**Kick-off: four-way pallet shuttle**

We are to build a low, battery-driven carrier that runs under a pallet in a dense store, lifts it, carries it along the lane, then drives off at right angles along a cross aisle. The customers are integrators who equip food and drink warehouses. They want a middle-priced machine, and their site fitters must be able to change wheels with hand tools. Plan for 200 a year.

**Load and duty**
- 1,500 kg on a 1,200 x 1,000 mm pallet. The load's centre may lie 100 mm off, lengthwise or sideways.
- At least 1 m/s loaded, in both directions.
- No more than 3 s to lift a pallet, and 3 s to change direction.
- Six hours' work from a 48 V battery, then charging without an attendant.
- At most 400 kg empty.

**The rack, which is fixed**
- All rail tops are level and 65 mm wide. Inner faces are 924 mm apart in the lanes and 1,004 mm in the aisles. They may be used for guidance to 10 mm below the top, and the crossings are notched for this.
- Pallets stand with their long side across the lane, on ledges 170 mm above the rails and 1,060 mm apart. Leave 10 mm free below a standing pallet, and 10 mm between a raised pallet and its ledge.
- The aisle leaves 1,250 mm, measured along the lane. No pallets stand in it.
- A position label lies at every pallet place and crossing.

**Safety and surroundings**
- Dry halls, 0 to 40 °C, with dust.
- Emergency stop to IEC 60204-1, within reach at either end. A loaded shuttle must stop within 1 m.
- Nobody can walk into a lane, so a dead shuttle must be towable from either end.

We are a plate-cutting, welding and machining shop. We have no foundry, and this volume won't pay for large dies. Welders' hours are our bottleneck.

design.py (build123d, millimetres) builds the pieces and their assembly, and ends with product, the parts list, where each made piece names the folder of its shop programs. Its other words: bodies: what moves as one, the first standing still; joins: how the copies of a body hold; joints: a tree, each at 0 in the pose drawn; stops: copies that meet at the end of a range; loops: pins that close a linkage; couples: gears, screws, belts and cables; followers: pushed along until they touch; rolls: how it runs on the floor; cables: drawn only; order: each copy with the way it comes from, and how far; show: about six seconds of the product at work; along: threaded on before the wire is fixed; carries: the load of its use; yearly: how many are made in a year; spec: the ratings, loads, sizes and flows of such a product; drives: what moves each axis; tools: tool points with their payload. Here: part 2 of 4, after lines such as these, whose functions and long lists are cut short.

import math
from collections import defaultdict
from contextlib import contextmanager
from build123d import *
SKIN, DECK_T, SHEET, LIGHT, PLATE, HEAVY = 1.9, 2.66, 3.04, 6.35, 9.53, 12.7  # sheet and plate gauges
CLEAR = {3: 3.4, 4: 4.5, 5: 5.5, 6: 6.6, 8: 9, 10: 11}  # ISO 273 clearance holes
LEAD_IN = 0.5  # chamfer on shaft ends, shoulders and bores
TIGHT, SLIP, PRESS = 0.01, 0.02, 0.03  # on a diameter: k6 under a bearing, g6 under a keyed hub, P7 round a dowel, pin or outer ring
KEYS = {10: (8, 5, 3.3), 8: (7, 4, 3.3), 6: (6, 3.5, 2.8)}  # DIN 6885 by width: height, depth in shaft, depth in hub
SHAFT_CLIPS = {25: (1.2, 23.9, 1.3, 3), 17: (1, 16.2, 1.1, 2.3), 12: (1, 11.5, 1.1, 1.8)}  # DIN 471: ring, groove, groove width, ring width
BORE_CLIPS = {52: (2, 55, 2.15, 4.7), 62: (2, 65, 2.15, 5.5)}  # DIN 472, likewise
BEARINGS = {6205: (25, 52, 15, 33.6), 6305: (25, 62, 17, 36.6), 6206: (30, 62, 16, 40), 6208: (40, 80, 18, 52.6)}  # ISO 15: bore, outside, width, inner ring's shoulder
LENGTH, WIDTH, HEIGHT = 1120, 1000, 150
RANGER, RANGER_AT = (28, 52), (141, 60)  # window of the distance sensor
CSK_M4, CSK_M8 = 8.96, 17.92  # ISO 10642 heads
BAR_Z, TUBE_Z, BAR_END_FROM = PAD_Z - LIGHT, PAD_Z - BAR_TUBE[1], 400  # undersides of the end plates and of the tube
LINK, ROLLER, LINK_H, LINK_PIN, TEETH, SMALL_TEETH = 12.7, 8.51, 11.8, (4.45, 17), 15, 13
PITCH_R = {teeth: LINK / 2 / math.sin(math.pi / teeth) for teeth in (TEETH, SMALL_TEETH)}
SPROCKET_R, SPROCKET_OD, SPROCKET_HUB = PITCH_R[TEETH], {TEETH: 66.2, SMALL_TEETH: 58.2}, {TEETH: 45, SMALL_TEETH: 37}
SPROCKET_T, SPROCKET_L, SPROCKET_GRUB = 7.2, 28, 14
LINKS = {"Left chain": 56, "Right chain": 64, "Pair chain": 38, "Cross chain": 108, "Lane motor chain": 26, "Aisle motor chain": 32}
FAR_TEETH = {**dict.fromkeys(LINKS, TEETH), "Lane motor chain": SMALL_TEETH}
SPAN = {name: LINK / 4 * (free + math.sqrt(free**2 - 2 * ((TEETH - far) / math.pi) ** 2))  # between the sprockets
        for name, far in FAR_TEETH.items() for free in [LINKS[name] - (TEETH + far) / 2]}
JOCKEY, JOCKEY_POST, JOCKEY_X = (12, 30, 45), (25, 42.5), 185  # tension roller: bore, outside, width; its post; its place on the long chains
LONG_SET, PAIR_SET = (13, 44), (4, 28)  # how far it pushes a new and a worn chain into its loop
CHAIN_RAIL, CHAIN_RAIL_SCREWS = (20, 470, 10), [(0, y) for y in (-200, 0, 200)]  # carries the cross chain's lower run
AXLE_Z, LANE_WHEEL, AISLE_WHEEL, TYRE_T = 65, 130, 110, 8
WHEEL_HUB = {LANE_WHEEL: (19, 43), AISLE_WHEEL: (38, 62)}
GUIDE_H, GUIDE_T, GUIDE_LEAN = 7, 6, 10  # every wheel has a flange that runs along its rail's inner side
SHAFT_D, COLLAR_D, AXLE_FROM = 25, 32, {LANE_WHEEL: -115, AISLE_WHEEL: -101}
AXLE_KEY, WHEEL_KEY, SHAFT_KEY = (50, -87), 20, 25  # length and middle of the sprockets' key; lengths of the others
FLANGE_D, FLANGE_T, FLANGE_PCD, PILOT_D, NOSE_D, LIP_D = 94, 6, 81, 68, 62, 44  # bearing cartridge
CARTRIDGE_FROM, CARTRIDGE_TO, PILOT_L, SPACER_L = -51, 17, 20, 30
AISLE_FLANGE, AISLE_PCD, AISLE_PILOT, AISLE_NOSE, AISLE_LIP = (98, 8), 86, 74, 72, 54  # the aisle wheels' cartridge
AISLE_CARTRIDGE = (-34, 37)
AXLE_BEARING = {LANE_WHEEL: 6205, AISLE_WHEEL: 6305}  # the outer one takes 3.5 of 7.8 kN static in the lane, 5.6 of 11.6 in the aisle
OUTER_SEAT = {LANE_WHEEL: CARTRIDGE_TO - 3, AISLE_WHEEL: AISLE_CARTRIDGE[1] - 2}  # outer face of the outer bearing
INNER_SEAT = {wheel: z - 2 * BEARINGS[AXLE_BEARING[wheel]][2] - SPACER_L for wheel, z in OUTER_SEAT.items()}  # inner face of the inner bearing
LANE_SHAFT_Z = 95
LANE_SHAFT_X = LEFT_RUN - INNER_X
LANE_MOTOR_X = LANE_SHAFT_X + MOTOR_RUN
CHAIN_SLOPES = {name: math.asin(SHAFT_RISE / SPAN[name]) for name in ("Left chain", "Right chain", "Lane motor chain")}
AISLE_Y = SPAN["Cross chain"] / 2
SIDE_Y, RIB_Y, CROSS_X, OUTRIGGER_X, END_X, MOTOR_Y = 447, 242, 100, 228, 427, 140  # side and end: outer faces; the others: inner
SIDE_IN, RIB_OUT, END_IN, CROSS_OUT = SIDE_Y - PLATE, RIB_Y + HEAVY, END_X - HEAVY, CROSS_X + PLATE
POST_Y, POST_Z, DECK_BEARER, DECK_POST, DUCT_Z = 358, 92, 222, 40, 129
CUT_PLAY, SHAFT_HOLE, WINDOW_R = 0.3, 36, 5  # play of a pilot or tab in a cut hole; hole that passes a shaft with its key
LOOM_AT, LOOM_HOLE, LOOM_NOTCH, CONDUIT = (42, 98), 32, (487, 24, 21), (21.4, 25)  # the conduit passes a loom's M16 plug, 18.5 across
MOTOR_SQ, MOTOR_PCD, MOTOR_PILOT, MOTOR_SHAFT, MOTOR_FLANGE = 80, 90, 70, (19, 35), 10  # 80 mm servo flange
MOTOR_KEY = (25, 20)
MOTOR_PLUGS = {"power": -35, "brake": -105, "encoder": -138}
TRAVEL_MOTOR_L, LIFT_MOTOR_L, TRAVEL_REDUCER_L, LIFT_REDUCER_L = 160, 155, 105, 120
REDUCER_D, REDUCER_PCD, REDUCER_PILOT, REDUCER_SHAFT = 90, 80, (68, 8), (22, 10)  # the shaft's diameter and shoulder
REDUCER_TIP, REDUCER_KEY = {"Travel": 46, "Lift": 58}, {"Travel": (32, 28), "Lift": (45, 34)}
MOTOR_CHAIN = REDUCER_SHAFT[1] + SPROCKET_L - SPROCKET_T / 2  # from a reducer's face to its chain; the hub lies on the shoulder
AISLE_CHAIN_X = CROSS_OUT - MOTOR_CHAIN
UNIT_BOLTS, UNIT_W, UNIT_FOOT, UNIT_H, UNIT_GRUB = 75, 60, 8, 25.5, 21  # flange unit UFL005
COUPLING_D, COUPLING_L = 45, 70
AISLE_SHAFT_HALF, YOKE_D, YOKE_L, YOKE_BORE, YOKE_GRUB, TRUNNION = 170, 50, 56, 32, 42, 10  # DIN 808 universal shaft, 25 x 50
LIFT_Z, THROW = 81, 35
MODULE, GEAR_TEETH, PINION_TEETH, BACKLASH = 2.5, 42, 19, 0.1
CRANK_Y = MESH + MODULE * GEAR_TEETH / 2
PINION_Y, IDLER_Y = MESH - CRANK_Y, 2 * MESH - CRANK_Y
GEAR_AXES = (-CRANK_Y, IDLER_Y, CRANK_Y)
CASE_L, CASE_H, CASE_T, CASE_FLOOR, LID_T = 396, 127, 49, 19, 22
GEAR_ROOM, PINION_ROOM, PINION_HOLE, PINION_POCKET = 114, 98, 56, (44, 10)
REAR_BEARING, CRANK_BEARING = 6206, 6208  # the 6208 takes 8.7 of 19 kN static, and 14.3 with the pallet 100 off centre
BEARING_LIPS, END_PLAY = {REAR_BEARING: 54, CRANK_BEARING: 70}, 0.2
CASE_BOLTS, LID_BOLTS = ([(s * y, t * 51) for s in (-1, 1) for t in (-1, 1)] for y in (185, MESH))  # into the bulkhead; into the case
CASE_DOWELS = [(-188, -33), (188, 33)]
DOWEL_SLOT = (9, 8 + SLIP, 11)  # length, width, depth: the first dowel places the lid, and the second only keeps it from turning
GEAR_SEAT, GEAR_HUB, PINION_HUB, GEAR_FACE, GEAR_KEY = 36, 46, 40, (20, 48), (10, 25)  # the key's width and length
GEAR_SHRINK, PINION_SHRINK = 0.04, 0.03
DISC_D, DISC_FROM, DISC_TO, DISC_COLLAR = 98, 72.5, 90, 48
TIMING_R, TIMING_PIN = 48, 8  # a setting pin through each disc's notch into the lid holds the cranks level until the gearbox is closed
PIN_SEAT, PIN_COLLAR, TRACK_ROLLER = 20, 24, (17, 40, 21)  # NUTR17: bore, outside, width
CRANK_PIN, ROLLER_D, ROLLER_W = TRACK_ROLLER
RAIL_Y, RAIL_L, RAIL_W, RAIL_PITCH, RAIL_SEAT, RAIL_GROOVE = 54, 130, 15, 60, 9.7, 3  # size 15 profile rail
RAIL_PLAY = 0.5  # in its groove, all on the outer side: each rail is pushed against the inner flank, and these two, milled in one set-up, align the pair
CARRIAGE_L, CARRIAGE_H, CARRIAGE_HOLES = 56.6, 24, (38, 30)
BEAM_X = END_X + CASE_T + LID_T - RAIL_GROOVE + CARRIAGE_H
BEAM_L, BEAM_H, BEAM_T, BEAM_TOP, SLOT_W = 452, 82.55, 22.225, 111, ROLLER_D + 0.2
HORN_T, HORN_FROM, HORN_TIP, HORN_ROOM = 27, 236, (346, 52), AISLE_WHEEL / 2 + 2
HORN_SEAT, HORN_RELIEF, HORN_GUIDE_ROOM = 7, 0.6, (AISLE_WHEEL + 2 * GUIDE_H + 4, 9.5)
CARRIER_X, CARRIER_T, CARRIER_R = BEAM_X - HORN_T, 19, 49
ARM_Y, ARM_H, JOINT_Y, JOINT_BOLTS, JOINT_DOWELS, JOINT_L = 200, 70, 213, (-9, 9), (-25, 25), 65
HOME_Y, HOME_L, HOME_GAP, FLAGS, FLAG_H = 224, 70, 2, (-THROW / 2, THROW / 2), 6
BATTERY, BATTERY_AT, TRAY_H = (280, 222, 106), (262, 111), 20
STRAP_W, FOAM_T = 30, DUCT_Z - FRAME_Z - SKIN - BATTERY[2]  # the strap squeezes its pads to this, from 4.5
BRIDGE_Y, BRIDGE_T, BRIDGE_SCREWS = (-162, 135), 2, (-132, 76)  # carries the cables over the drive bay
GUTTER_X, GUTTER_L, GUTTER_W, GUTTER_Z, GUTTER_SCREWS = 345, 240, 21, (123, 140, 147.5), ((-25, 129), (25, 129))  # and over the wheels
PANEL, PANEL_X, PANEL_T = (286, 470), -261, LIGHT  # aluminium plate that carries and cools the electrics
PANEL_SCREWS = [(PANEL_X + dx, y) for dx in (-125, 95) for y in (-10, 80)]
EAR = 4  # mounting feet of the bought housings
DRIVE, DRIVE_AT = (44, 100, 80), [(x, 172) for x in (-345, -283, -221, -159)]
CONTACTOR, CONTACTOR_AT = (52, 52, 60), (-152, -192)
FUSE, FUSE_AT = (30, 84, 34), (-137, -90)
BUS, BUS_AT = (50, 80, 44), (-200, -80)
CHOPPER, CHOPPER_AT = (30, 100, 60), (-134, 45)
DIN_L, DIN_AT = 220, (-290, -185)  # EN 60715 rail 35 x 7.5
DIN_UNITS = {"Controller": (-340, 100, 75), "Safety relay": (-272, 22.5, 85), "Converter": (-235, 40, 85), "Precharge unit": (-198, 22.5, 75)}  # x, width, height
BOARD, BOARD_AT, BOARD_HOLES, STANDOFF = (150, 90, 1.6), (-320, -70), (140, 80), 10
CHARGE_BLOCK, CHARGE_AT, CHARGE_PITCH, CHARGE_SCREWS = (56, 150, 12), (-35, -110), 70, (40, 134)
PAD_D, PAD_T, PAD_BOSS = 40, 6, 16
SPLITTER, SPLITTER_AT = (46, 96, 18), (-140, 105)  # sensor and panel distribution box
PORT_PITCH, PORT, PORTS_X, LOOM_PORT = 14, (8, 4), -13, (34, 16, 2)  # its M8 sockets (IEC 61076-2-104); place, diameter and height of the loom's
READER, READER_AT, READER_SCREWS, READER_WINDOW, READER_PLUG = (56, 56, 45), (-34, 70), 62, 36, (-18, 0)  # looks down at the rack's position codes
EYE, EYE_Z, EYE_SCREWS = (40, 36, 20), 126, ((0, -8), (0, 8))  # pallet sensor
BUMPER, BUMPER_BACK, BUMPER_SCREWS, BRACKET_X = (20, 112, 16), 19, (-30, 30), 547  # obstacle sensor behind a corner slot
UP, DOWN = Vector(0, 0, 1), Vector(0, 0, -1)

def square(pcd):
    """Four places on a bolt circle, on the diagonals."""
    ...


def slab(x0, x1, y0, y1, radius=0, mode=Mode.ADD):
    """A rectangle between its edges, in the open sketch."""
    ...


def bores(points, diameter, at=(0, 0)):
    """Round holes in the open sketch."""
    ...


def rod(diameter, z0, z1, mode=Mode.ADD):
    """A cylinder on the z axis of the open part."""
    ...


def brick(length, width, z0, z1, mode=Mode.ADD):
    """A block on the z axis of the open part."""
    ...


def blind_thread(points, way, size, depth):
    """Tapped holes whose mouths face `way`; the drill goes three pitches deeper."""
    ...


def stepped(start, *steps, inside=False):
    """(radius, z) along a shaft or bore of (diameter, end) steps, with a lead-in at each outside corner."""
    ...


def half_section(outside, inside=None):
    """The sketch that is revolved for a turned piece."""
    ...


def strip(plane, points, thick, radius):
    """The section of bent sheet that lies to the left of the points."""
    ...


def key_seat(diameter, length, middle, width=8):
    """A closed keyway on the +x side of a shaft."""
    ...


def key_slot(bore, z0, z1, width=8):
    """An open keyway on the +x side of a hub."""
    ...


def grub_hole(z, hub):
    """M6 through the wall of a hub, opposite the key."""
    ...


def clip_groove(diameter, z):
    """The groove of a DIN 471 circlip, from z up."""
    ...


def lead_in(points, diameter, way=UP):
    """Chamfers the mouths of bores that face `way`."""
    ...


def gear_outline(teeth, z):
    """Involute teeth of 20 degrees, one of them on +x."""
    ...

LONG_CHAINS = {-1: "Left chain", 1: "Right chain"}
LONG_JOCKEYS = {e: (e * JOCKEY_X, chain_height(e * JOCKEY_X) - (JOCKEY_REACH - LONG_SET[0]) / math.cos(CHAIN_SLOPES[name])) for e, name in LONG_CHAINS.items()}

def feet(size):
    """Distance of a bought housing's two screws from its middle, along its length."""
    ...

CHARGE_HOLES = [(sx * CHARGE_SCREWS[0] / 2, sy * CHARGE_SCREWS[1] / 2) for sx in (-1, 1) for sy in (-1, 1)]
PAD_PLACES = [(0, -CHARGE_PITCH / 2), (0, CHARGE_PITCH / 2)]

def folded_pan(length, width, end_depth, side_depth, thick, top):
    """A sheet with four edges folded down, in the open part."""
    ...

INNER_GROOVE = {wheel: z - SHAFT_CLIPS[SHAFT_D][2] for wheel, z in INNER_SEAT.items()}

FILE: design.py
AXLE_THREAD = 17
AXLES = {wheel: stepped(AXLE_FROM[wheel], (SHAFT_D - SLIP, INNER_GROOVE[wheel]), (SHAFT_D + TIGHT, OUTER_SEAT[wheel]), (COLLAR_D, hub[0]), (SHAFT_D - SLIP, hub[1] - 0.5))
         for wheel, hub in WHEEL_HUB.items()}
DRIVE_KEYS = {LANE_WHEEL: AXLE_KEY, AISLE_WHEEL: (SHAFT_KEY, AXLE_FROM[AISLE_WHEEL] + YOKE_BORE / 2)}
WHEEL_KEYS = {wheel: (WHEEL_KEY, sum(hub) / 2) for wheel, hub in WHEEL_HUB.items()}


def axle(wheel):
    with BuildPart() as shaft:
        revolve(half_section(AXLES[wheel]), Axis.Z)
        clip_groove(SHAFT_D, INNER_GROOVE[wheel])
        key_seat(SHAFT_D, *DRIVE_KEYS[wheel])
        key_seat(SHAFT_D, *WHEEL_KEYS[wheel])
        blind_thread([(0, 0, AXLES[wheel][-1][1])], UP, 8, AXLE_THREAD)
    return shaft.part


def make_axle():
    return axle(LANE_WHEEL)


def make_aisle_axle():
    return axle(AISLE_WHEEL)


CARTRIDGE_BORE = {wheel: BEARINGS[size][1] for wheel, size in AXLE_BEARING.items()}
AISLE_FLANGE_Z = -CARRIER_T - AISLE_FLANGE[1]
CARTRIDGE_OUTSIDE = {
    LANE_WHEEL: stepped(CARTRIDGE_FROM, (PILOT_D - 2, -PILOT_L), (PILOT_D - 0.05, 0), (FLANGE_D, FLANGE_T), (NOSE_D, CARTRIDGE_TO)),
    AISLE_WHEEL: stepped(AISLE_CARTRIDGE[0], (AISLE_NOSE, AISLE_FLANGE_Z), (AISLE_FLANGE[0], -CARRIER_T), (AISLE_PILOT - 0.05, 0), (AISLE_NOSE, AISLE_CARTRIDGE[1])),
}
CARTRIDGE_INSIDE = {wheel: stepped(line[0][1], (CARTRIDGE_BORE[wheel], OUTER_SEAT[wheel]), (lip, line[-1][1]), inside=True)
                    for (wheel, line), lip in zip(CARTRIDGE_OUTSIDE.items(), (LIP_D, AISLE_LIP))}


def bearing_cartridge(wheel, pcd, flange):
    _, groove, width, _ = BORE_CLIPS[CARTRIDGE_BORE[wheel]]
    with BuildPart() as cartridge:
        revolve(half_section(CARTRIDGE_OUTSIDE[wheel], CARTRIDGE_INSIDE[wheel]), Axis.Z)
        rod(groove, INNER_SEAT[wheel] - width, INNER_SEAT[wheel], Mode.SUBTRACT)
        with Locations(*square(pcd)):
            rod(CLEAR[6], *flange, Mode.SUBTRACT)
    return cartridge.part


def make_cartridge():
    return bearing_cartridge(LANE_WHEEL, FLANGE_PCD, (0, FLANGE_T))


def make_aisle_cartridge():
    """Goes through the carrier from inside, and reaches into the wheel."""
    return bearing_cartridge(AISLE_WHEEL, AISLE_PCD, (AISLE_FLANGE_Z, -CARRIER_T))


SPACER_OUTSIDE, SPACER_INSIDE = stepped(0, (COLLAR_D, SPACER_L)), stepped(0, (SHAFT_D + 0.2, SPACER_L), inside=True)


def make_bearing_spacer():
    """Lies between the inner rings."""
    with BuildPart() as spacer:
        revolve(half_section(SPACER_OUTSIDE, SPACER_INSIDE), Axis.Z)
    return spacer.part


# ================================================================ travel shafts
LANE_GROOVES = (INNER_GROOVE[LANE_WHEEL], OUTER_SEAT[LANE_WHEEL])
LANE_SHAFT = stepped(0.5 - SIDE_Y, (SHAFT_D, LANE_GROOVES[1] + 4))
HUB_MIDDLE = (SPROCKET_L - SPROCKET_T) / 2  # from a sprocket's teeth to its middle
MOTOR_KEY_Z, COUPLING_KEY_Z = MOTOR_Y + MOTOR_CHAIN + HUB_MIDDLE - SIDE_Y, COUPLING_L / 4 + 1 - SIDE_Y
LANE_SHAFT_KEYS = [AXLE_KEY, (SHAFT_KEY, MOTOR_KEY_Z), (SHAFT_KEY, COUPLING_KEY_Z)]
AISLE_SHAFT = stepped(-AISLE_SHAFT_HALF, (SHAFT_D, AISLE_SHAFT_HALF))
CHAIN_KEY_X, YOKE_KEY_X = AISLE_CHAIN_X - HUB_MIDDLE, AISLE_SHAFT_HALF - YOKE_BORE / 2
AISLE_SHAFT_KEYS = [(SHAFT_KEY, s * x) for s in (-1, 1) for x in (CHAIN_KEY_X, YOKE_KEY_X)]
COUPLING_OUTSIDE, COUPLING_INSIDE = stepped(-COUPLING_L / 2, (COUPLING_D, COUPLING_L / 2)), stepped(-COUPLING_L / 2, (SHAFT_D + SLIP, COUPLING_L / 2), inside=True)


def make_lane_shaft():
    """One half of the cross shaft."""
    with BuildPart() as shaft:
        revolve(half_section(LANE_SHAFT), Axis.Z)
        for z in LANE_GROOVES:
            clip_groove(SHAFT_D, z)
        for key in LANE_SHAFT_KEYS:
            key_seat(SHAFT_D, *key)
    return shaft.part


def make_aisle_shaft():
    with BuildPart() as shaft:
        revolve(half_section(AISLE_SHAFT), Axis.Z)
        for key in AISLE_SHAFT_KEYS:
            key_seat(SHAFT_D, *key)
    return shaft.part


def make_coupling():
    with BuildPart() as sleeve:
        revolve(half_section(COUPLING_OUTSIDE, COUPLING_INSIDE), Axis.Z)
        key_slot(SHAFT_D, -COUPLING_L / 2, COUPLING_L / 2)
        for s in (-1, 1):
            grub_hole(s * COUPLING_L / 4, COUPLING_D)
    return sleeve.part


POST_GROOVE, POST_THREAD = JOCKEY_POST[1] + JOCKEY[2], 18
POST_SECTION = stepped(0, JOCKEY_POST, (JOCKEY[0] - SLIP, POST_GROOVE + 3))


def make_tension_post():
    """One screw from outside clamps it in a slot of the side plate; its roller spans both chain planes."""
    with BuildPart() as post:
        revolve(half_section(POST_SECTION), Axis.Z)
        clip_groove(JOCKEY[0], POST_GROOVE)
        blind_thread([(0, 0, 0)], DOWN, 8, POST_THREAD)
    return post.part


UNIT_EARS = [(-UNIT_BOLTS / 2, 0), (UNIT_BOLTS / 2, 0)]


def make_nut_plate():
    """Lies behind an outrigger's slots, and takes the screws of the flange unit."""
    with BuildPart() as plate:
        with BuildSketch():
            SlotCenterToCenter(UNIT_BOLTS, 20)
            Circle(UNIT_W / 2 - 2)
            bores([(0, 0)], SHAFT_HOLE)
            bores(UNIT_EARS, 8)
        extrude(amount=PLATE)
    return plate.part


def make_chain_rail():
    with BuildPart() as rail:
        with BuildSketch():
            RectangleRounded(*CHAIN_RAIL[:2], WINDOW_R)
            bores(CHAIN_RAIL_SCREWS, 5)
        extrude(amount=CHAIN_RAIL[2])
    return rail.part


# ================================================================ lift gearbox: x along the product's y, y up from the gears' axes
REAR_SEAT = CASE_FLOOR - BEARINGS[REAR_BEARING][2]  # far face of the rear bearings
LID_BEARINGS = dict(zip(GEAR_AXES, (CRANK_BEARING, REAR_BEARING, CRANK_BEARING)))
LID_SEATS = {REAR_BEARING: BEARINGS[REAR_BEARING][1], CRANK_BEARING: BEARINGS[CRANK_BEARING][1] - PRESS}  # the idler's rings slide in
GEAR_MIDDLE = (CASE_FLOOR + CASE_T) / 2
JOURNALS = {size: (BEARINGS[size][0] + TIGHT, CASE_T + BEARINGS[size][2]) for size in LID_SEATS}
GEAR_STEPS = [(JOURNALS[REAR_BEARING][0], CASE_FLOOR), (GEAR_SEAT + GEAR_SHRINK, CASE_T)]
ECCENTRIC = stepped(REAR_SEAT, *GEAR_STEPS, JOURNALS[CRANK_BEARING], (DISC_COLLAR, DISC_FROM), (DISC_D, DISC_TO))
IDLER_SHAFT = stepped(REAR_SEAT, *GEAR_STEPS, JOURNALS[REAR_BEARING])
ROLLER_FROM = BEAM_X - END_X
PIN_SECTION = stepped(DISC_FROM + 0.5, (PIN_SEAT + PRESS, DISC_TO), (PIN_COLLAR, ROLLER_FROM), (CRANK_PIN, ROLLER_FROM + ROLLER_W + 3))
RAIL_SCREWS = [(s * RAIL_Y, t * RAIL_PITCH / 2) for s in (-1, 1) for t in (-1, 1)]
RAIL_GROOVES = [(s * (RAIL_Y + RAIL_PLAY / 2), 0) for s in (-1, 1)]
REDUCER_SCREWS = [(PINION_Y + y, z) for y, z in square(REDUCER_PCD)]
TIMING_HOLES = [(s * (CRANK_Y - TIMING_R), 0) for s in (-1, 1)]
DOWEL_DEPTH, CASE_THREAD, RAIL_THREAD, LID_SINK, REDUCER_SINK, PILOT_DEPTH = 10, 22, 12, (15, 12), (11, 6.5), REDUCER_PILOT[1] + 0.5


def gear_room():
    """The outline of the pocket in which the gears run."""
    with BuildSketch() as room:
        with Locations(*[(y, 0) for y in GEAR_AXES]):
            Circle(GEAR_ROOM / 2)
        with Locations((PINION_Y, 0)):
            Circle(PINION_ROOM / 2)
        fillet([v for v in room.vertices() if abs(v.Y) > 1], 4)
    return room.sketch


def make_gear_case():
    _, seat, width, _ = BEARINGS[REAR_BEARING]
    axes = [(y, 0, CASE_FLOOR) for y in GEAR_AXES]
    with BuildPart() as case:
        brick(CASE_L, CASE_H, 0, CASE_T)
        extrude(Plane.XY.offset(CASE_FLOOR) * gear_room(), CASE_T, dir=UP, mode=Mode.SUBTRACT)
        with Locations(*axes):
            CounterBoreHole(BEARING_LIPS[REAR_BEARING] / 2, seat / 2, width + END_PLAY, CASE_FLOOR)
        lead_in(axes, seat)
        with Locations((PINION_Y, 0)):
            rod(PINION_HOLE, 0, CASE_FLOOR, Mode.SUBTRACT)
            rod(REDUCER_PILOT[0], 0, PILOT_DEPTH, Mode.SUBTRACT)
        lead_in([(PINION_Y, 0, 0)], REDUCER_PILOT[0], DOWN)
        with Locations(*[(y, z, CASE_FLOOR) for y, z in REDUCER_SCREWS]):
            CounterBoreHole(CLEAR[6] / 2, REDUCER_SINK[0] / 2, REDUCER_SINK[1], CASE_FLOOR)
        blind_thread([(y, z, CASE_T) for y, z in LID_BOLTS], UP, 8, CASE_THREAD)
        with Locations(*CASE_BOLTS):
            Hole(CLEAR[8] / 2)
        for face, way in ((0, DOWN), (CASE_T, UP)):
            with Locations(*[(y, z, face) for y, z in CASE_DOWELS]):
                Hole((8 - PRESS) / 2, DOWEL_DEPTH)
            lead_in([(y, z, face) for y, z in CASE_DOWELS], 8 - PRESS, way)
    return case.part


def dowel_slot():
    """Lies along the line between the two dowels."""
    y, z = CASE_DOWELS[1]
    with BuildSketch() as slot:
        with Locations((y, z)):
            SlotOverall(*DOWEL_SLOT[:2], rotation=math.degrees(math.atan2(z, y)))
    return slot.sketch


def make_gear_lid():
    with BuildPart() as lid:
        brick(CASE_L, CASE_H, 0, LID_T)
        extrude(dowel_slot(), DOWEL_SLOT[2], mode=Mode.SUBTRACT)
        chamfer(lid.faces().sort_by(Axis.Z)[0].inner_wires()[0].edges(), LEAD_IN)
        for y, size in LID_BEARINGS.items():
            width = BEARINGS[size][2]
            with Locations((y, 0)):
                rod(LID_SEATS[size], 0, width, Mode.SUBTRACT)
                rod(BEARING_LIPS[size], 0, width + 0.5 if y == IDLER_Y else LID_T, Mode.SUBTRACT)  # closed over the idler
            lead_in([(y, 0, 0)], LID_SEATS[size], DOWN)
        with Locations((PINION_Y, 0)):
            rod(PINION_POCKET[0], 0, PINION_POCKET[1], Mode.SUBTRACT)
        with Locations(*RAIL_GROOVES):
            brick(RAIL_W + RAIL_PLAY, CASE_H, LID_T - RAIL_GROOVE, LID_T, Mode.SUBTRACT)
        with Locations(*[(y, z, LID_T) for y, z in LID_BOLTS + CASE_BOLTS]):
            CounterBoreHole(CLEAR[8] / 2, LID_SINK[0] / 2, LID_SINK[1])
        with Locations(CASE_DOWELS[0]):
            Hole(4)
        lead_in([(*CASE_DOWELS[0], 0)], 8, DOWN)
        with Locations(*TIMING_HOLES):
            rod(TIMING_PIN, LID_T - TIMING_PIN, LID_T, Mode.SUBTRACT)
        blind_thread([(y, z, LID_T - RAIL_GROOVE) for y, z in RAIL_SCREWS], UP, 4, RAIL_THREAD)
    return lid.part


def gear_shaft(line):
    with BuildPart() as shaft:
        revolve(half_section(line), Axis.Z)
        key_seat(GEAR_SEAT, GEAR_KEY[1], GEAR_MIDDLE, GEAR_KEY[0])
    return shaft.part


def make_eccentric():
    with BuildPart() as eccentric:
        add(gear_shaft(ECCENTRIC))
        with Locations((THROW, 0)):
            rod(PIN_SEAT, DISC_FROM, DISC_TO, Mode.SUBTRACT)
        lead_in([(THROW, 0, DISC_TO)], PIN_SEAT)
        with BuildSketch(Plane.XY.offset(DISC_FROM)):
            with Locations((-TIMING_R - TIMING_PIN / 2, 0)):
                SlotCenterToCenter(TIMING_PIN, TIMING_PIN)
        extrude(amount=DISC_TO - DISC_FROM, mode=Mode.SUBTRACT)
    return eccentric.part


def make_idler_shaft():
    return gear_shaft(IDLER_SHAFT)


def make_crank_pin():
    with BuildPart() as pin:
        revolve(half_section(PIN_SECTION), Axis.Z)
        clip_groove(CRANK_PIN, ROLLER_FROM + ROLLER_W)
    return pin.part


def gear_lines(teeth, hub, bore, start, end):
    """Outside and inside of a gear's blank."""
    return stepped(start, (hub, GEAR_FACE[0]), (MODULE * (teeth + 2), GEAR_FACE[1]), (hub, end)), stepped(start, (bore, end), inside=True)


PINION_BORE, PINION_ENDS = REDUCER_SHAFT[0] - PINION_SHRINK, (REDUCER_SHAFT[1], REDUCER_TIP["Lift"])
GEAR_BLANK = gear_lines(GEAR_TEETH, GEAR_HUB, GEAR_SEAT, CASE_FLOOR, CASE_T)
PINION_BLANK = gear_lines(PINION_TEETH, PINION_HUB, PINION_BORE, *PINION_ENDS)


def make_gear():
    with BuildPart() as gear:
        revolve(half_section(*GEAR_BLANK), Axis.Z)
        extrude(gear_outline(GEAR_TEETH, 0), CASE_T, dir=UP, mode=Mode.INTERSECT)
        key_slot(GEAR_SEAT, CASE_FLOOR, CASE_T, GEAR_KEY[0])
    return gear.part


def make_pinion():
    with BuildPart() as pinion:
        revolve(half_section(*PINION_BLANK), Axis.Z)
        extrude(gear_outline(PINION_TEETH, 0), PINION_ENDS[1], dir=UP, mode=Mode.INTERSECT)
        key_slot(REDUCER_SHAFT[0], *PINION_ENDS, 6)
    return pinion.part


# ================================================================ lifting frame: x along the product's y, y up from the wheels' axes
SLOT_Z = LIFT_Z - AXLE_Z
BEAM_MIDDLE, HORN_TOP, HORN_REBATE = BEAM_TOP - BEAM_H / 2 - AXLE_Z, BAR_Z - AXLE_Z, BEAM_L / 2 + 0.5
CARRIAGE_SCREWS = [(s * RAIL_Y + a * CARRIAGE_HOLES[0] / 2, SLOT_Z + b * CARRIAGE_HOLES[1] / 2) for s in (-1, 1) for a in (-1, 1) for b in (-1, 1)]


def joint_holes(side=1):
    """Two bolts and two dowels tie beam, horn and carrier."""
    bores([(side * JOINT_Y, z) for z in JOINT_BOLTS], CLEAR[8])
    bores([(side * JOINT_Y, z) for z in JOINT_DOWELS], 10)


def roller_slots():
    with BuildSketch() as slots:
        with Locations(*[(s * (CRANK_Y + THROW / 2), SLOT_Z) for s in (-1, 1)]):
            SlotCenterToCenter(THROW + 2, SLOT_W)
    return slots.sketch


def make_lift_beam():
    with BuildPart() as beam:
        with BuildSketch():
            with Locations((0, BEAM_MIDDLE)):
                Rectangle(BEAM_L, BEAM_H)
            add(roller_slots(), mode=Mode.SUBTRACT)
            bores(CARRIAGE_SCREWS, CLEAR[5])
            for side in (-1, 1):
                joint_holes(side)
        extrude(amount=BEAM_T)
    return beam.part


def horn_outline():
    (tip, chin), foot = HORN_TIP, AISLE_Y - HORN_ROOM
    with BuildSketch() as outline:
        Polygon((ARM_Y, -ARM_H / 2), (foot, -ARM_H / 2), (foot, 0), (AISLE_Y, 0), (AISLE_Y, chin), (tip, chin), (tip, HORN_TOP), (HORN_FROM, HORN_TOP),
                (HORN_FROM, ARM_H / 2), (ARM_Y, ARM_H / 2), align=None)
        bores([(AISLE_Y, 0)], 2 * HORN_ROOM)
        fillet([v for v in outline.vertices() if abs(v.Y) > 1 and (v.X, v.Y) != (HORN_FROM, ARM_H / 2)], 1)
        fillet([v for v in outline.vertices() if (v.X, v.Y) == (HORN_FROM, ARM_H / 2)], 10)
    return outline.sketch


def make_right_horn():
    """Lies between beam and carrier, arches over the wheel, and carries the bar across its whole width, in the plane of rollers and wheels."""
    with BuildPart() as horn:
        with BuildSketch(Plane.XY.offset(-HORN_T)):
            add(horn_outline())
            joint_holes()
        extrude(amount=HORN_T + BEAM_T)
        brick(2 * HORN_REBATE, WIDTH, 0, BEAM_T, Mode.SUBTRACT)  # takes the beam's end
        with Locations((0, HORN_TOP)):
            brick(WIDTH, 2 * HORN_RELIEF, -HORN_T, HORN_SEAT, Mode.SUBTRACT)  # a sagging bar stays on the seat
        with Locations((AISLE_Y, 0)):
            rod(HORN_GUIDE_ROOM[0], -HORN_T, HORN_GUIDE_ROOM[1] - HORN_T, Mode.SUBTRACT)  # for the wheel's flange
    return horn.part


def make_left_horn():
    with BuildPart() as horn:
        add(mirror(make_right_horn(), Plane.YZ, mode=Mode.PRIVATE))
    return horn.part


def carrier_outline():
    with BuildSketch() as outline:
        slab(ARM_Y, AISLE_Y, -ARM_H / 2, ARM_H / 2, 4)
        with Locations((AISLE_Y, 0)):
            Circle(CARRIER_R)
        fillet([v for v in outline.vertices() if JOINT_Y < v.X < AISLE_Y], 12)
    return outline.sketch


CARRIER_DOWEL = JOINT_L - BEAM_T - HORN_T  # depth at which the dowels stop


def make_wheel_carrier():
    with BuildPart() as carrier:
        with BuildSketch():
            add(carrier_outline())
            bores([(AISLE_Y, 0)], AISLE_PILOT)
            bores(square(AISLE_PCD), 6, (AISLE_Y, 0))
            bores([(HOME_Y, z) for z in FLAGS], 6)
            bores([(JOINT_Y, z) for z in JOINT_BOLTS], 8)
        extrude(amount=CARRIER_T)
        dowels = [(JOINT_Y, z, CARRIER_T) for z in JOINT_DOWELS]
        with Locations(*dowels):
            Hole((10 - PRESS) / 2, CARRIER_DOWEL)
        lead_in(dowels, 10 - PRESS)
        lead_in([(AISLE_Y, 0, 0)], AISLE_PILOT, DOWN)
    return carrier.part


# ================================================================ carriers of the electrics
HOUSINGS = [("Servo drive", DRIVE, at) for at in DRIVE_AT] + [("Contactor", CONTACTOR, CONTACTOR_AT), ("Fuse holder", FUSE, FUSE_AT), ("Bus block", BUS, BUS_AT),
                                                                ("Brake chopper", CHOPPER, CHOPPER_AT)]
DIN_SCREWS = [(s * (DIN_L / 2 - 10), 0) for s in (-1, 1)]
BOARD_SCREWS = [(sx * BOARD_HOLES[0] / 2, sy * BOARD_HOLES[1] / 2) for sx in (-1, 1) for sy in (-1, 1)]
STRAP_SCREWS = [(CROSS_X + PLATE / 2, 0), (END_X - HEAVY / 2, 0)]
PAD_SECTION, PAD_THREAD = stepped(-PAD_T, (PAD_D, 0), (PAD_BOSS - 0.2, CHARGE_BLOCK[2])), 12  # the lug is clamped on the copper


def make_electrics_plate():
    with BuildPart() as plate:
        with BuildSketch():
            with Locations((PANEL_X, 0)):
                RectangleRounded(*PANEL, WINDOW_R)
            bores(PANEL_SCREWS, 5)
            for _, size, at in HOUSINGS:
                bores([(0, -feet(size)), (0, feet(size))], 4, at)
            bores(DIN_SCREWS, 4, DIN_AT)
            bores(BOARD_SCREWS, 3, BOARD_AT)
        extrude(amount=PANEL_T)
    return plate.part


def make_battery_tray():
    """Drawn upside down, as it lies on the brake."""
    with BuildPart() as tray:
        folded_pan(BATTERY[0] + 2 * SKIN + 1.5, BATTERY[1] + 2 * SKIN + 1.5, TRAY_H, TRAY_H, SKIN, 0)
    return tray.part


def make_battery_strap():
    with BuildPart() as strap:
        with BuildSketch():
            slab(CROSS_X - 4, END_X, -STRAP_W / 2, STRAP_W / 2, 3)
            bores(STRAP_SCREWS, CLEAR[5])
        extrude(amount=SHEET)
    return strap.part


BRIDGE_HOLES = [(s * (CROSS_X + PLATE / 2), y) for s in (-1, 1) for y in BRIDGE_SCREWS]
CHARGE_RISER = -58


def make_cable_bridge():
    """With the deck it makes a flat duct, which keeps the cables off shaft, coupling and chains."""
    with BuildPart() as bridge:
        with BuildSketch():
            slab(-CROSS_OUT - 3, CROSS_OUT + 3, *BRIDGE_Y, WINDOW_R)
            for s in (-1, 1):
                slab(s * (CROSS_X - 1), s * END_X, -DECK_POST / 2 - 1, DECK_POST / 2 + 1, mode=Mode.SUBTRACT)
            slab(CROSS_X - 5, END_X, BATTERY_AT[1] - STRAP_W / 2 - 1, RIB_Y, mode=Mode.SUBTRACT)
            flange = MOTOR_Y - TRAVEL_REDUCER_L
            slab(LANE_MOTOR_X - 22, LANE_MOTOR_X + 22, flange + MOTOR_PLUGS["encoder"] - 15, flange + MOTOR_PLUGS["power"] + 15, WINDOW_R, Mode.SUBTRACT)
            with Locations(*[(CHARGE_RISER + 6, CHARGE_AT[1] + y) for _, y in PAD_PLACES]):
                SlotOverall(28, 16, mode=Mode.SUBTRACT)
            with Locations((READER_AT[0] + READER_PLUG[0] - 6, READER_AT[1])):
                SlotOverall(28, 16, mode=Mode.SUBTRACT)
            with Locations((-15, sum(BRIDGE_Y) / 2), (-85, sum(BRIDGE_Y) / 2)), GridLocations(0, 20, 1, 14):  # for cable ties
                SlotOverall(7, 3, mode=Mode.SUBTRACT)
            bores(BRIDGE_HOLES, CLEAR[4])
        extrude(amount=BRIDGE_T)
    return bridge.part


def make_cable_gutter():
    """y counts from the side plate."""
    foot, shelf, lip = GUTTER_Z
    with BuildPart() as gutter:
        extrude(strip(Plane.YZ, [(GUTTER_W, lip), (GUTTER_W, shelf), (0, shelf), (0, foot)], SKIN, SKIN), GUTTER_L / 2, both=True)
        with Locations(*[Plane((x, 0, z), z_dir=(0, 1, 0)) for x, z in GUTTER_SCREWS]):
            Hole(CLEAR[4] / 2, 2 * SKIN)
    return gutter.part


def make_charge_block():
    with BuildPart() as block:
        with BuildSketch():
            RectangleRounded(*CHARGE_BLOCK[:2], WINDOW_R)
            bores(PAD_PLACES, PAD_BOSS)
            bores(CHARGE_HOLES, 5)
        extrude(amount=CHARGE_BLOCK[2])
    return block.part


def make_charge_pad():
    with BuildPart() as pad:
        revolve(half_section(PAD_SECTION), Axis.Z)
        blind_thread([(0, 0, PAD_SECTION[-1][1])], UP, 6, PAD_THREAD)
    return pad.part


def make_interface_board():
    with BuildPart() as board:
        with BuildSketch():
            Rectangle(*BOARD[:2])
            bores(BOARD_SCREWS, 3.2)
        extrude(amount=BOARD[2])
    return board.part


# ================================================================ standard parts
def hex_socket(across, top, depth):
    with BuildSketch(Plane.XY.offset(top)) as socket:
        RegularPolygon(across / 2, 6, major_radius=False)
    extrude(socket.sketch, -depth, mode=Mode.SUBTRACT)


def shank(size, length):
    """Half section of a screw's shank, from its tip."""
    return [(size / 2 - 0.1 * size, -length), (size / 2, 0.1 * size - length)]


def make_cap_screw(size, length):
    head, key = {3: (5.5, 2.5), 4: (7, 3), 5: (8.5, 4), 6: (10, 5), 8: (13, 6)}[size]  # ISO 4762
    with BuildPart() as screw:
        revolve(half_section([*shank(size, length), (size / 2, 0), (head / 2, 0), (head / 2, 0.9 * size), (0.45 * head, size)]), Axis.Z)
        hex_socket(key, size, 0.55 * size)
    return screw.part


def make_button_screw(size, length):
    head, high, key = {4: (7.6, 2.2, 2.5), 5: (9.5, 2.75, 3), 8: (14, 4.4, 5)}[size]  # ISO 7380
    with BuildPart() as screw:
        revolve(half_section([*shank(size, length), (size / 2, 0), (head / 2, 0), (head / 2, 0.15 * high), (0.4 * head, 0.6 * high), (0.22 * head, high)]), Axis.Z)
        hex_socket(key, high, 0.6 * high)
    return screw.part


def make_flanged_screw(length):
    with BuildPart() as screw:
        add(make_button_screw(8, length))
        rod(17.8, 0, 1.5)  # ISO 7380-2
    return screw.part


def make_countersunk_screw(size, length):
    head, key = {4: (CSK_M4, 2.5), 8: (CSK_M8, 5)}[size]
    with BuildPart() as screw:
        revolve(half_section([*shank(size, length), (size / 2, (size - head) / 2), (head / 2, 0)]), Axis.Z)
        hex_socket(key, 0, 0.45 * size)
    return screw.part


def make_grub_screw(length):
    with BuildPart() as screw:
        revolve(half_section([*shank(6, length), (3, 0)]), Axis.Z)
        hex_socket(3, 0, 3)
    return screw.part


def make_dowel(size, length):
    with BuildPart() as dowel:
        rod(size, 0, length)
        chamfer(dowel.edges().filter_by(GeomType.CIRCLE), 0.1 * size)
    return dowel.part


def make_ring(bore, outside, high):
    """A washer or tube."""
    with BuildPart() as ring:
        rod(outside, 0, high)
        rod(bore, 0, high, Mode.SUBTRACT)
    return ring.part


def make_nut(size, across, high):
    with BuildPart() as nut:
        with BuildSketch():
            RegularPolygon(across / 2, 6, major_radius=False)
            Circle(size / 2, mode=Mode.SUBTRACT)
        extrude(amount=high)
    return nut.part


def make_clinch_nut():
    with BuildPart() as nut:
        rod(8.7, 0, 2)
        rod(6.4, -0.9, 0)
        Hole(2.5)
    return nut.part


def make_standoff():
    with BuildPart() as standoff:
        with BuildSketch():
            RegularPolygon(2.75, 6, major_radius=False)
        extrude(amount=STANDOFF)
        rod(3, -6, 0)
        rod(3, STANDOFF - 6, STANDOFF, Mode.SUBTRACT)
    return standoff.part


def make_key(width, length):
    with BuildPart() as key:
        with BuildSketch():
            SlotOverall(length, width)
        extrude(amount=KEYS[width][0])
    return key.part


def make_shaft_clip(diameter):
    thick, groove, _, width = SHAFT_CLIPS[diameter]
    with BuildPart() as clip:
        with BuildSketch():
            Circle(groove / 2 + width)
            slab(-5, 5, -groove / 2 - width - 1, 0, 1.5)  # lugs
            Circle(groove / 2, mode=Mode.SUBTRACT)
            slab(-1.5, 1.5, -diameter, 0, mode=Mode.SUBTRACT)
        extrude(amount=thick)
    return clip.part

def make_bore_clip(diameter):
    thick, groove, _, width = BORE_CLIPS[diameter]
    with BuildPart() as clip:
        with BuildSketch():
            Circle(groove / 2)
            Circle(groove / 2 - width, mode=Mode.SUBTRACT)
            slab(-9, 9, 1.6 - groove / 2, 6.7 - groove / 2, 1.5)  # lugs
            slab(-3.8, 3.8, -groove, 0, mode=Mode.SUBTRACT)
        extrude(amount=thick)
    return clip.part


def raceway(size, play):
    """The inner ring's groove, in which the balls hold the rings together."""
    _, _, width, shoulder = BEARINGS[size]
    return [(shoulder / 2 + play - depth, width / 2 + z) for depth, z in ((0, -3), (1.5, -1), (1.5, 1), (0, 3))]


def make_inner_ring(size):
    bore, _, width, shoulder = BEARINGS[size]
    with BuildPart() as ring:
        revolve(half_section([(shoulder / 2, 0), *raceway(size, 0), (shoulder / 2, width)], stepped(0, (bore, width), inside=True)), Axis.Z)
    return ring.part


def make_outer_ring(size):
    """With balls and both seals, which lie a little deep."""
    _, outside, width, shoulder = BEARINGS[size]
    r, seal = shoulder / 2 + 0.05, outside / 2 - 4.5
    with BuildPart() as ring:
        inside = [(seal, 0), (seal, 0.7), (r, 0.7), *raceway(size, 0.05), (r, width - 0.7), (seal, width - 0.7), (seal, width)]
        revolve(half_section(stepped(0, (outside, width)), inside), Axis.Z)
    return ring.part


def roller_race(size, play):
    """The hub's race between its two side washers."""
    bore, outside, width = size
    washer, race, side = (bore + outside) / 4 + 0.5 + 4 * play, bore / 2 + 2.5 + play, 2 + play
    return [(washer, 10 * play), (washer, side), (race, side), (race, width - side), (washer, width - side), (washer, width - 10 * play)]


def make_roller_hub(size):
    with BuildPart() as hub:
        revolve(half_section(roller_race(size, 0), stepped(0, (size[0], size[2]), inside=True)), Axis.Z)
    return hub.part


def make_roller_tyre(size):
    with BuildPart() as ring:
        revolve(half_section(stepped(0.5, (size[1], size[2] - 0.5)), roller_race(size, 0.05)), Axis.Z)
    return ring.part


def make_unit_housing():
    with BuildPart() as housing:
        with BuildSketch():
            Circle(UNIT_W / 2)
            with Locations(*UNIT_EARS):
                Circle(10)
            make_hull()
            bores(UNIT_EARS, CLEAR[8])
        extrude(amount=UNIT_FOOT)
        rod(UNIT_W - 4, UNIT_FOOT, 2 * UNIT_FOOT)
        rod(32.1, 0, UNIT_H, Mode.SUBTRACT)
        rod(38.1, 5.95, 11.05, Mode.SUBTRACT)  # the balls' track
    return housing.part


def make_unit_insert():
    with BuildPart() as insert:
        rod(32, 2, UNIT_H)
        rod(38, 6, 11)
        rod(37, 2 * UNIT_FOOT + 0.5, UNIT_H)  # locking collar
        Hole(SHAFT_D / 2)
        grub_hole(UNIT_GRUB, 37)
    return insert.part


def rail_section(play):
    w, waist = RAIL_W / 2 + play, RAIL_W / 2 - 2 + play
    half = [(w, -play), (w, 6.7), (waist, 8.7), (waist, 10.2), (w, 12), (w, RAIL_W + play)]
    with BuildSketch(Plane.XZ) as section:
        Polygon(*half, *[(-x, z) for x, z in half[::-1]], align=None)
    return section.sketch


def make_rail():
    with BuildPart() as rail:
        extrude(rail_section(0), RAIL_L / 2, both=True)
        with Locations((0, -RAIL_PITCH / 2, RAIL_W), (0, RAIL_PITCH / 2, RAIL_W)):
            CounterBoreHole(CLEAR[4] / 2, 3.75, RAIL_W - RAIL_SEAT)
    return rail.part


def make_carriage():
    with BuildPart() as carriage:
        brick(31, CARRIAGE_L, 4.3, CARRIAGE_H - 1)  # end caps
        brick(32, 39.4, 4.3, CARRIAGE_H)
        brick(47, 39.4, CARRIAGE_H - 8.9, CARRIAGE_H)
        extrude(rail_section(0.05), RAIL_L / 2, both=True, mode=Mode.SUBTRACT)
        with GridLocations(*CARRIAGE_HOLES, 2, 2):
            rod(5, CARRIAGE_H - 8.9, CARRIAGE_H, Mode.SUBTRACT)
    return carriage.part


def make_sprocket(bore, key, teeth=TEETH):
    """A tooth gap and the keyway lie on +x; the hub points to +z."""
    seat = ROLLER / 2 + 0.1
    with BuildPart() as sprocket:
        with BuildSketch():
            Circle(SPROCKET_OD[teeth] / 2)
            with PolarLocations(PITCH_R[teeth], teeth):
                Circle(seat, mode=Mode.SUBTRACT)
                Polygon((-0.45 * seat, -0.89 * seat), (4, -1.6 * seat), (4, 1.6 * seat), (-0.45 * seat, 0.89 * seat), align=None, mode=Mode.SUBTRACT)
        extrude(amount=SPROCKET_T / 2, both=True)
        rod(SPROCKET_HUB[teeth], 0, SPROCKET_L - SPROCKET_T / 2)
        Hole(bore / 2)
        key_slot(bore, -SPROCKET_T, SPROCKET_L, key)
        grub_hole(SPROCKET_GRUB, SPROCKET_HUB[teeth])
    return sprocket.part


PUSHED = {  # where along its chain a tension roller stands, and how far it pushes the lower (+) or upper (-) run
    "Pair chain": (SPAN["Pair chain"] / 2, -PAIR_SET[0]),
    **{name: (abs(x - LANE_SHAFT_X) * math.cos(CHAIN_SLOPES[name]) + (LANE_SHAFT_Z - z) * math.sin(CHAIN_SLOPES[name]), LONG_SET[0])
       for name, (x, z) in zip(LONG_CHAINS.values(), LONG_JOCKEYS.values())},
}


def chain_pins(name):
    """Clockwise round sprockets at the origin and on +x; one roller lies straight above the first shaft."""
    span, teeth, (at, push) = SPAN[name], FAR_TEETH[name], PUSHED.get(name, (SPAN[name] / 2, 0))
    lean = math.asin((SPROCKET_R - PITCH_R[teeth]) / span)
    wraps = teeth * (0.5 - lean / math.pi), TEETH * (0.5 + lean / math.pi)
    run, top, pins = (LINKS[name] - sum(wraps)) / 2, math.pi / 2 - lean, []
    near = lambda a: Vector(math.cos(a), math.sin(a)) * SPROCKET_R
    far = lambda a: Vector(span, 0) + Vector(math.cos(a), math.sin(a)) * PITCH_R[teeth]
    for k in range(LINKS[name]):
        s = (k - (CHAIN_SLOPES.get(name, 0) + lean) * TEETH / math.tau) % LINKS[name]
        if s < run:
            pin = near(top) + (far(top) - near(top)) * (s / run)
        elif s < run + wraps[0]:
            pin = far(top - (s - run) * math.tau / teeth)
        elif s < 2 * run + wraps[0]:
            pin = far(-top) + (near(-top) - far(-top)) * ((s - run - wraps[0]) / run)
        else:
            pin = near(-top - (s - 2 * run - wraps[0]) * math.tau / TEETH)
        share = min(1, pin.X / (at - LINK), (span - pin.X) / (span - at - LINK))
        pins.append(pin + Vector(0, push * share) if share > 0 and pin.Y * push < 0 else pin)
    return pins


def make_chain(name):
    pins = chain_pins(name)
    links = [Location((p + q) / 2, math.degrees(math.atan2(q.Y - p.Y, q.X - p.X))) for p, q in zip(pins, pins[1:] + pins[:1])]
    with BuildPart() as chain:
        for places, z, thick, high in ((links[::2], 3.9, 1.75, LINK_H), (links[1::2], 5.65, 1.6, LINK_H - 1.5)):  # inner and outer plates
            with BuildSketch(Plane.XY.offset(z), Plane.XY.offset(-z - thick)):
                with Locations(*places):
                    SlotCenterToCenter(LINK, high)
            extrude(amount=thick)
        with Locations(*pins):
            Cylinder(ROLLER / 2, 7.8)
            Cylinder(LINK_PIN[0] / 2, LINK_PIN[1])
    return chain.part


def fork(length):
    """Half a universal joint: the cross lies at the origin with these trunnions on y, the hub toward -z."""
    rod(YOKE_D, -length, -18)
    with BuildSketch(Plane.XZ) as ears:
        Circle(9)
        slab(-9, 9, -18, 0)
        Circle(TRUNNION / 2 + 0.03, mode=Mode.SUBTRACT)
    extrude(ears.sketch, YOKE_D / 2 - 2, both=True)
    brick(YOKE_D, 24, -18, 10, Mode.SUBTRACT)


def make_yoke():
    with BuildPart() as yoke:
        fork(YOKE_L)
        rod(SHAFT_D, -YOKE_L, YOKE_BORE + 1 - YOKE_L, Mode.SUBTRACT)
        key_slot(SHAFT_D, -YOKE_L, YOKE_BORE + 1 - YOKE_L)
        grub_hole(-YOKE_GRUB, YOKE_D)
    return yoke.part


def make_cross():
    with BuildPart() as cross:
        Box(23.9, 23.9, 14)
        for rotation in ((90, 0, 0), (0, 90, 0)):
            Cylinder(TRUNNION / 2, YOKE_D - 4, rotation=rotation)
    return cross.part


def make_sliding_tube():
    with BuildPart() as tube:
        fork(28)
        rod(34, -118, -28)
        with BuildSketch(Plane.XY.offset(-118)):
            RegularPolygon(10.04, 6, major_radius=False)
        extrude(amount=78, mode=Mode.SUBTRACT)
    return tube.part


def make_sliding_bar():
    with BuildPart() as bar:
        fork(28)
        with BuildSketch(Plane.XY.offset(-28)):
            RegularPolygon(10, 6, major_radius=False)
        extrude(amount=-95)
    return bar.part


def make_servo(length):
    """Case with stator, brake and encoder; the plugs stand on +y."""
    with BuildPart() as case:
        with BuildSketch():
            RectangleRounded(MOTOR_SQ, MOTOR_SQ, 6)
            bores(square(MOTOR_PCD), CLEAR[6])
        extrude(amount=-MOTOR_FLANGE)
        with BuildSketch(Plane.XY.offset(-MOTOR_FLANGE)):
            RectangleRounded(MOTOR_SQ, MOTOR_SQ, 6)
            bores(square(MOTOR_PCD + 14), 27)  # flutes for the screws
        extrude(amount=MOTOR_FLANGE + 30 - length)
        rod(MOTOR_SQ - 6, -length, 30 - length)  # encoder cap
        rod(MOTOR_PILOT - SLIP, 0, 3)
        with Locations(*[(0, MOTOR_SQ / 2, z) for z in MOTOR_PLUGS.values()]):
            Box(20, 20, 18)
        rod(MOTOR_SHAFT[0] + 0.1, 12 - length, 3, Mode.SUBTRACT)
        rod(45, 69.95 - length, -14.95, Mode.SUBTRACT)
    return case.part


def make_servo_rotor(length):
    with BuildPart() as rotor:
        rod(MOTOR_SHAFT[0], 14 - length, MOTOR_SHAFT[1])
        rod(44, 70 - length, -15)
        key_seat(MOTOR_SHAFT[0], *MOTOR_KEY, 6)
    return rotor.part


def make_reducer(length):
    """Case; the output face is z = 0 and the motor's is z = -length."""
    with BuildPart() as case:
        rod(REDUCER_D, 30 - length, 0)
        with BuildSketch(Plane.XY.offset(-length)):
            RectangleRounded(REDUCER_D, REDUCER_D, 6)
        extrude(amount=30)
        rod(REDUCER_PILOT[0] - SLIP, 0, REDUCER_PILOT[1])
        rod(MOTOR_PILOT, -length, 4 - length, Mode.SUBTRACT)
        rod(36.1, -length, 42 - length, Mode.SUBTRACT)
        rod(50.1, 15.95 - length, 28.05 - length, Mode.SUBTRACT)
        rod(60.1, 40.95 - length, -11.95, Mode.SUBTRACT)
        rod(30.1, -12, REDUCER_PILOT[1], Mode.SUBTRACT)
        for z0, pcd in ((-13, REDUCER_PCD), (-length, MOTOR_PCD)):
            with Locations(*square(pcd)):
                rod(6, z0, z0 + 13, Mode.SUBTRACT)
    return case.part


def make_reducer_input(length):
    """The sun wheel's hub, which takes the motor's keyed shaft."""
    with BuildPart() as hub:
        rod(36, 6 - length, 40.5 - length)
        rod(50, 16 - length, 28 - length)  # its bearing
        rod(MOTOR_SHAFT[0], -length, MOTOR_SHAFT[1] + 1 - length, Mode.SUBTRACT)
        key_slot(MOTOR_SHAFT[0], -length, MOTOR_SHAFT[1] + 1 - length, 6)
    return hub.part


def make_reducer_output(kind, length):
    with BuildPart() as output:
        rod(60, 41 - length, -12)  # planet carrier
        rod(30, -12, REDUCER_SHAFT[1])
        rod(*REDUCER_SHAFT, REDUCER_TIP[kind])
        key_seat(REDUCER_SHAFT[0], *REDUCER_KEY[kind], 6)
    return output.part


# ================================================================ bought electrics
def housing(size):
    """A closed housing with a foot at each end, in the open part."""
    with BuildSketch() as foot:
        RectangleRounded(size[0] - 4, 2 * feet(size) + 10, 3)
        bores([(0, -feet(size)), (0, feet(size))], CLEAR[4])
    extrude(foot.sketch, EAR)
    with BuildSketch() as body:
        RectangleRounded(*size[:2], 3)
    extrude(body.sketch, size[2])


DRIVE_PLUGS, PLUG_H = {"supply": (-11, -30), "bus": (11, -30), "safety": (0, -2.5), "power": (-11, 25), "encoder": (11, 25)}, 8
BATTERY_PLUG = (-107, -61)


def make_servo_drive():
    with BuildPart() as drive:
        housing(DRIVE)
        with Locations(*DRIVE_PLUGS.values()):
            brick(16, 24, DRIVE[2], DRIVE[2] + PLUG_H)
        with GridLocations(DRIVE[0], 9, 2, 9):  # cooling fins
            brick(8, 4, 10, DRIVE[2] - 10, Mode.SUBTRACT)
    return drive.part


def make_contactor():
    with BuildPart() as contactor:
        housing((*CONTACTOR[:2], 10))
        rod(CONTACTOR[0] - 2, 10, CONTACTOR[2] - PLUG_H)
        with Locations((-14, 0), (14, 0)):
            rod(12, 10, CONTACTOR[2])
    return contactor.part


def make_terminal_housing(size, terminals):
    with BuildPart() as unit:
        housing(size)
        with Locations(*terminals):
            rod(10, 0, size[2] + 4)
    return unit.part


FUSE_STUDS = [(0, -30), (0, 30), (0, 0)]  # behind the main fuse, the input, behind the branch fuse
CHOPPER_STUDS = [(0, -38)]
BUS_STUDS = [(x, y) for x in (-14, 0, 14) for y in (-28, 0, 28)]


def make_din_rail():
    with BuildPart() as rail:
        with BuildSketch(Plane.YZ):
            half = [(13.5, 0), (13.5, 6.5), (17.5, 6.5), (17.5, 7.5), (12.5, 7.5), (12.5, 1)]
            Polygon(*half, *[(-y, z) for y, z in half[::-1]], align=None)
        extrude(amount=DIN_L / 2, both=True)
        with Locations(*DIN_SCREWS):
            Hole(CLEAR[4] / 2)
    return rail.part


def make_din_unit(name):
    _, width, high = DIN_UNITS[name]
    with BuildPart() as unit:
        brick(width, 90, 4, high - 14)  # its terminals lie on these shoulders
        brick(width, 56, 4, high)
        brick(width, 34, 0, 7.5, Mode.SUBTRACT)
        brick(width, 35.1, 6.45, 7.5, Mode.SUBTRACT)  # catches under the rail's lips
    return unit.part


def make_battery():
    with BuildPart() as battery:
        brick(*BATTERY[:2], 0, BATTERY[2])
        fillet(battery.edges(), 4)
        with Locations(BATTERY_PLUG):
            brick(40, 34, BATTERY[2], BATTERY[2] + 17)
        with GridLocations(0, BATTERY[1] - 50, 1, 2):  # recessed grips
            brick(100, 25, BATTERY[2] - 22, BATTERY[2], Mode.SUBTRACT)
    return battery.part


def make_foam_pad():
    with BuildPart() as pad:
        brick(STRAP_W, STRAP_W, -FOAM_T, 0)
    return pad.part


def make_wall_unit(size):
    """Radio or distance sensor, on a side plate."""
    with BuildPart() as unit:
        housing(size)
    return unit.part


def make_splitter():
    with BuildPart() as box:
        housing(SPLITTER)
        with Locations((0, PORTS_X)), GridLocations(PORT_PITCH, PORT_PITCH, 3, 5):
            rod(PORT[0], 0, SPLITTER[2] + PORT[1])
        with Locations((0, LOOM_PORT[0])):
            rod(LOOM_PORT[1], 0, SPLITTER[2] + LOOM_PORT[2])
    return box.part


def make_code_reader():
    with BuildPart() as reader:
        with BuildSketch():
            RectangleRounded(*READER[:2], 3)
        extrude(amount=READER[2])
        rod(READER_WINDOW - 4, 0, 1, Mode.SUBTRACT)  # lens and ring light
        with Locations(*square(READER_SCREWS)):
            rod(4, 0, 8, Mode.SUBTRACT)
        with Locations(READER_PLUG):
            rod(12, READER[2], READER[2] + PLUG_H)
    return reader.part


RANGER_BODY = (RANGER[0] + 4, RANGER[1], WIDTH / 2 - SKIN - 0.6 - SIDE_Y)


def make_pallet_sensor():
    with BuildPart() as sensor:
        brick(*EYE[:2], 0, EYE[2])
        with Locations(*EYE_SCREWS):
            Hole(CLEAR[4] / 2)
        with Locations(*[Plane((x, EYE[1] / 2, EYE[2] / 2), z_dir=(0, 1, 0)) for x in (-8, 8)]):  # lenses
            Hole(4, 1)
    return sensor.part


def make_obstacle_sensor():
    with BuildPart() as sensor:
        brick(*BUMPER[:2], 0, BUMPER[2])
        with Locations(*[(0, y) for y in BUMPER_SCREWS]):
            rod(4, 0, 10, Mode.SUBTRACT)
        with GridLocations(0, 30, 1, 3):  # lenses
            rod(10, BUMPER[2] - 1, BUMPER[2], Mode.SUBTRACT)
    return sensor.part


def make_home_switch():
    with BuildPart() as switch:
        rod(12, 10 - HOME_L, 0)
        rod(10, -HOME_L, 0)
    return switch.part


def make_snap_in(size, rim, high, depth):
    """A lamp or gauge that snaps into the skin: bezel at z = 0, barbs behind the sheet."""
    with BuildPart() as unit:
        brick(size[0] + 2 * rim, size[1] + 2 * rim, 0, high)
        brick(*size, -depth, 0)
        with BuildSketch(Plane.XZ):
            Polygon((-size[0] / 2, -SKIN - 3), (size[0] / 2, -SKIN - 3), (size[0] / 2 + 0.8, -SKIN), (-size[0] / 2 - 0.8, -SKIN), align=None)
        extrude(amount=size[1] / 4, both=True)
    return unit.part


BARREL_D, BARREL_THREAD, BARREL_DEPTH, BEZEL_D, BEZEL_H, BUTTON_D = 22, 14, 34, 27, 2.5, 19


def make_barrel():
    """The fixed part of a 22 mm panel switch."""
    with BuildPart() as barrel:
        rod(BEZEL_D, 0, BEZEL_H)
        chamfer(barrel.edges().group_by(Axis.Z)[-1], 1)
        rod(BARREL_D, -BARREL_THREAD, 0)
        rod(BARREL_D - 2, -BARREL_DEPTH, 0)
        rod(BUTTON_D + 0.1, -3, BEZEL_H, Mode.SUBTRACT)
        rod(BUTTON_D + 1.6, -3, -1, Mode.SUBTRACT)
    return barrel.part


def make_button():
    with BuildPart() as button:
        rod(BUTTON_D, -3, BEZEL_H + 0.5)
        fillet(button.edges().group_by(Axis.Z)[-1], 0.5)
        rod(BUTTON_D + 1.5, -3, -1)
    return button.part


def make_lock_face():
    """The key is drawn out before the shuttle runs."""
    with BuildPart() as lock:
        add(make_button())
        brick(2.2, 9, -2, BEZEL_H + 1, Mode.SUBTRACT)
    return lock.part


def make_knob(diameter, grip):
    """A selector's handle; grip is its width, length and height."""
    with BuildPart() as knob:
        rod(BUTTON_D, -3, BEZEL_H + 0.2)
        rod(diameter, BEZEL_H + 0.2, BEZEL_H + 3)
        with BuildSketch(Plane.XY.offset(BEZEL_H + 3)):
            SlotOverall(grip[1], grip[0], rotation=90)
        extrude(amount=grip[2])
    return knob.part


def make_mushroom():
    with BuildPart() as head:
        rod(40, 12, 24)
        fillet(head.edges().group_by(Axis.Z)[-1], 6)
        rod(BUTTON_D, -3, 12)
    return head.part


def make_release_socket():
    with BuildPart() as socket:
        add(make_barrel())
        with Locations((-4, 0), (4, 0)):  # contacts
            rod(3, -15, -3, Mode.SUBTRACT)
    return socket.part


def make_loom_bush():
    with BuildPart() as bush:
        rod(LOOM_HOLE + 5, 0, 2)
        rod(LOOM_HOLE + 2 * CUT_PLAY, -HEAVY, 0)  # squeezed in the hole, and by the conduit
        Hole(CONDUIT[1] / 2 - CUT_PLAY)
    return bush.part


# ================================================================ layout: where each copy lies, what it moves with, and how it gets there
PLACES, BODIES, STEPS = defaultdict(list), defaultdict(list, chassis=[]), [[]]
JOINS, JOINTS, COUPLES, LOOPS, DRIVES, FOLLOWERS, STOPS, WHEELS = ([] for _ in range(8))
X, Y = Vector(1, 0, 0), Vector(0, 1, 0)
FLIP, HALF_TURN = Rot(180, 0, 0), Rot(0, 0, 180)
SIDES, ENDS = {-1: "front", 1: "rear"}, {-1: "left", 1: "right"}
ABOVE = UP * 2 * HEIGHT
OFF_RAILS = Pos(0, 0, GUIDE_H)  # on a flat floor the shuttle stands on its flanges


def xyz(vector):
    return [round(v, 4) + 0 for v in Vector(vector)]


def spot(point):
    return xyz(Vector(point) + OFF_RAILS.position)


def facing(origin, way, x_dir=None):
    """A place whose z points along `way`; its y is upright unless x is given."""
    return Plane(origin, x_dir=x_dir or UP.cross(Vector(way)), z_dir=way).location


def out(place, length=1):
    return place.z_axis.direction * length


def turned(sign):
    return Location() if sign > 0 else HALF_TURN


def new(piece, place, body="chassis"):
    PLACES[piece].append(OFF_RAILS * place)
    BODIES[body].append(f"{piece}-{len(PLACES[piece])}")
    return BODIES[body][-1]


def bring(copies, *moves):
    """A step of the order of assembly; the moves lead from the copies' place outward."""
    way = {"from": xyz(moves[0].normalized()), "travel": round(moves[0].length, 1)} if len(moves) == 1 else {"path": [xyz(m) for m in moves]}
    STEPS[-1].append({"put": list(copies), **(way if moves else {})})
    return copies


def put(piece, place, *moves, body="chassis", **joins):
    """One copy in a step of its own; a keyword names a join, and the copies that it is made to."""
    copy = bring([new(piece, place, body)], *moves)[0]
    JOINS.extend([copy, other, how] for how, others in joins.items() for other in others)
    return copy


def screws(piece, place, points, z=0, body="chassis", boxed_in=0):
    """Between walls they come from above or below, `boxed_in` in front of their holes, and the driver through a hole in the next wall."""
    copies = [new(piece, place * Pos(x, y, z), body) for x, y in points]
    if not boxed_in:
        return bring(copies, out(place, int(piece.split("x")[-1]) + 5))
    for way in (UP, DOWN):
        level = [copy for copy in copies if (place_of(copy).position.Z >= place.position.Z - 0.1) == (way == UP)]
        if level:
            bring(level, out(place, boxed_in), way * HEIGHT)


@contextmanager
def built_aside(name, *moves):
    STEPS.append([])
    yield
    steps = STEPS.pop()
    STEPS[-1].append({"group": name, "steps": steps})
    bring(["@" + name], *moves)
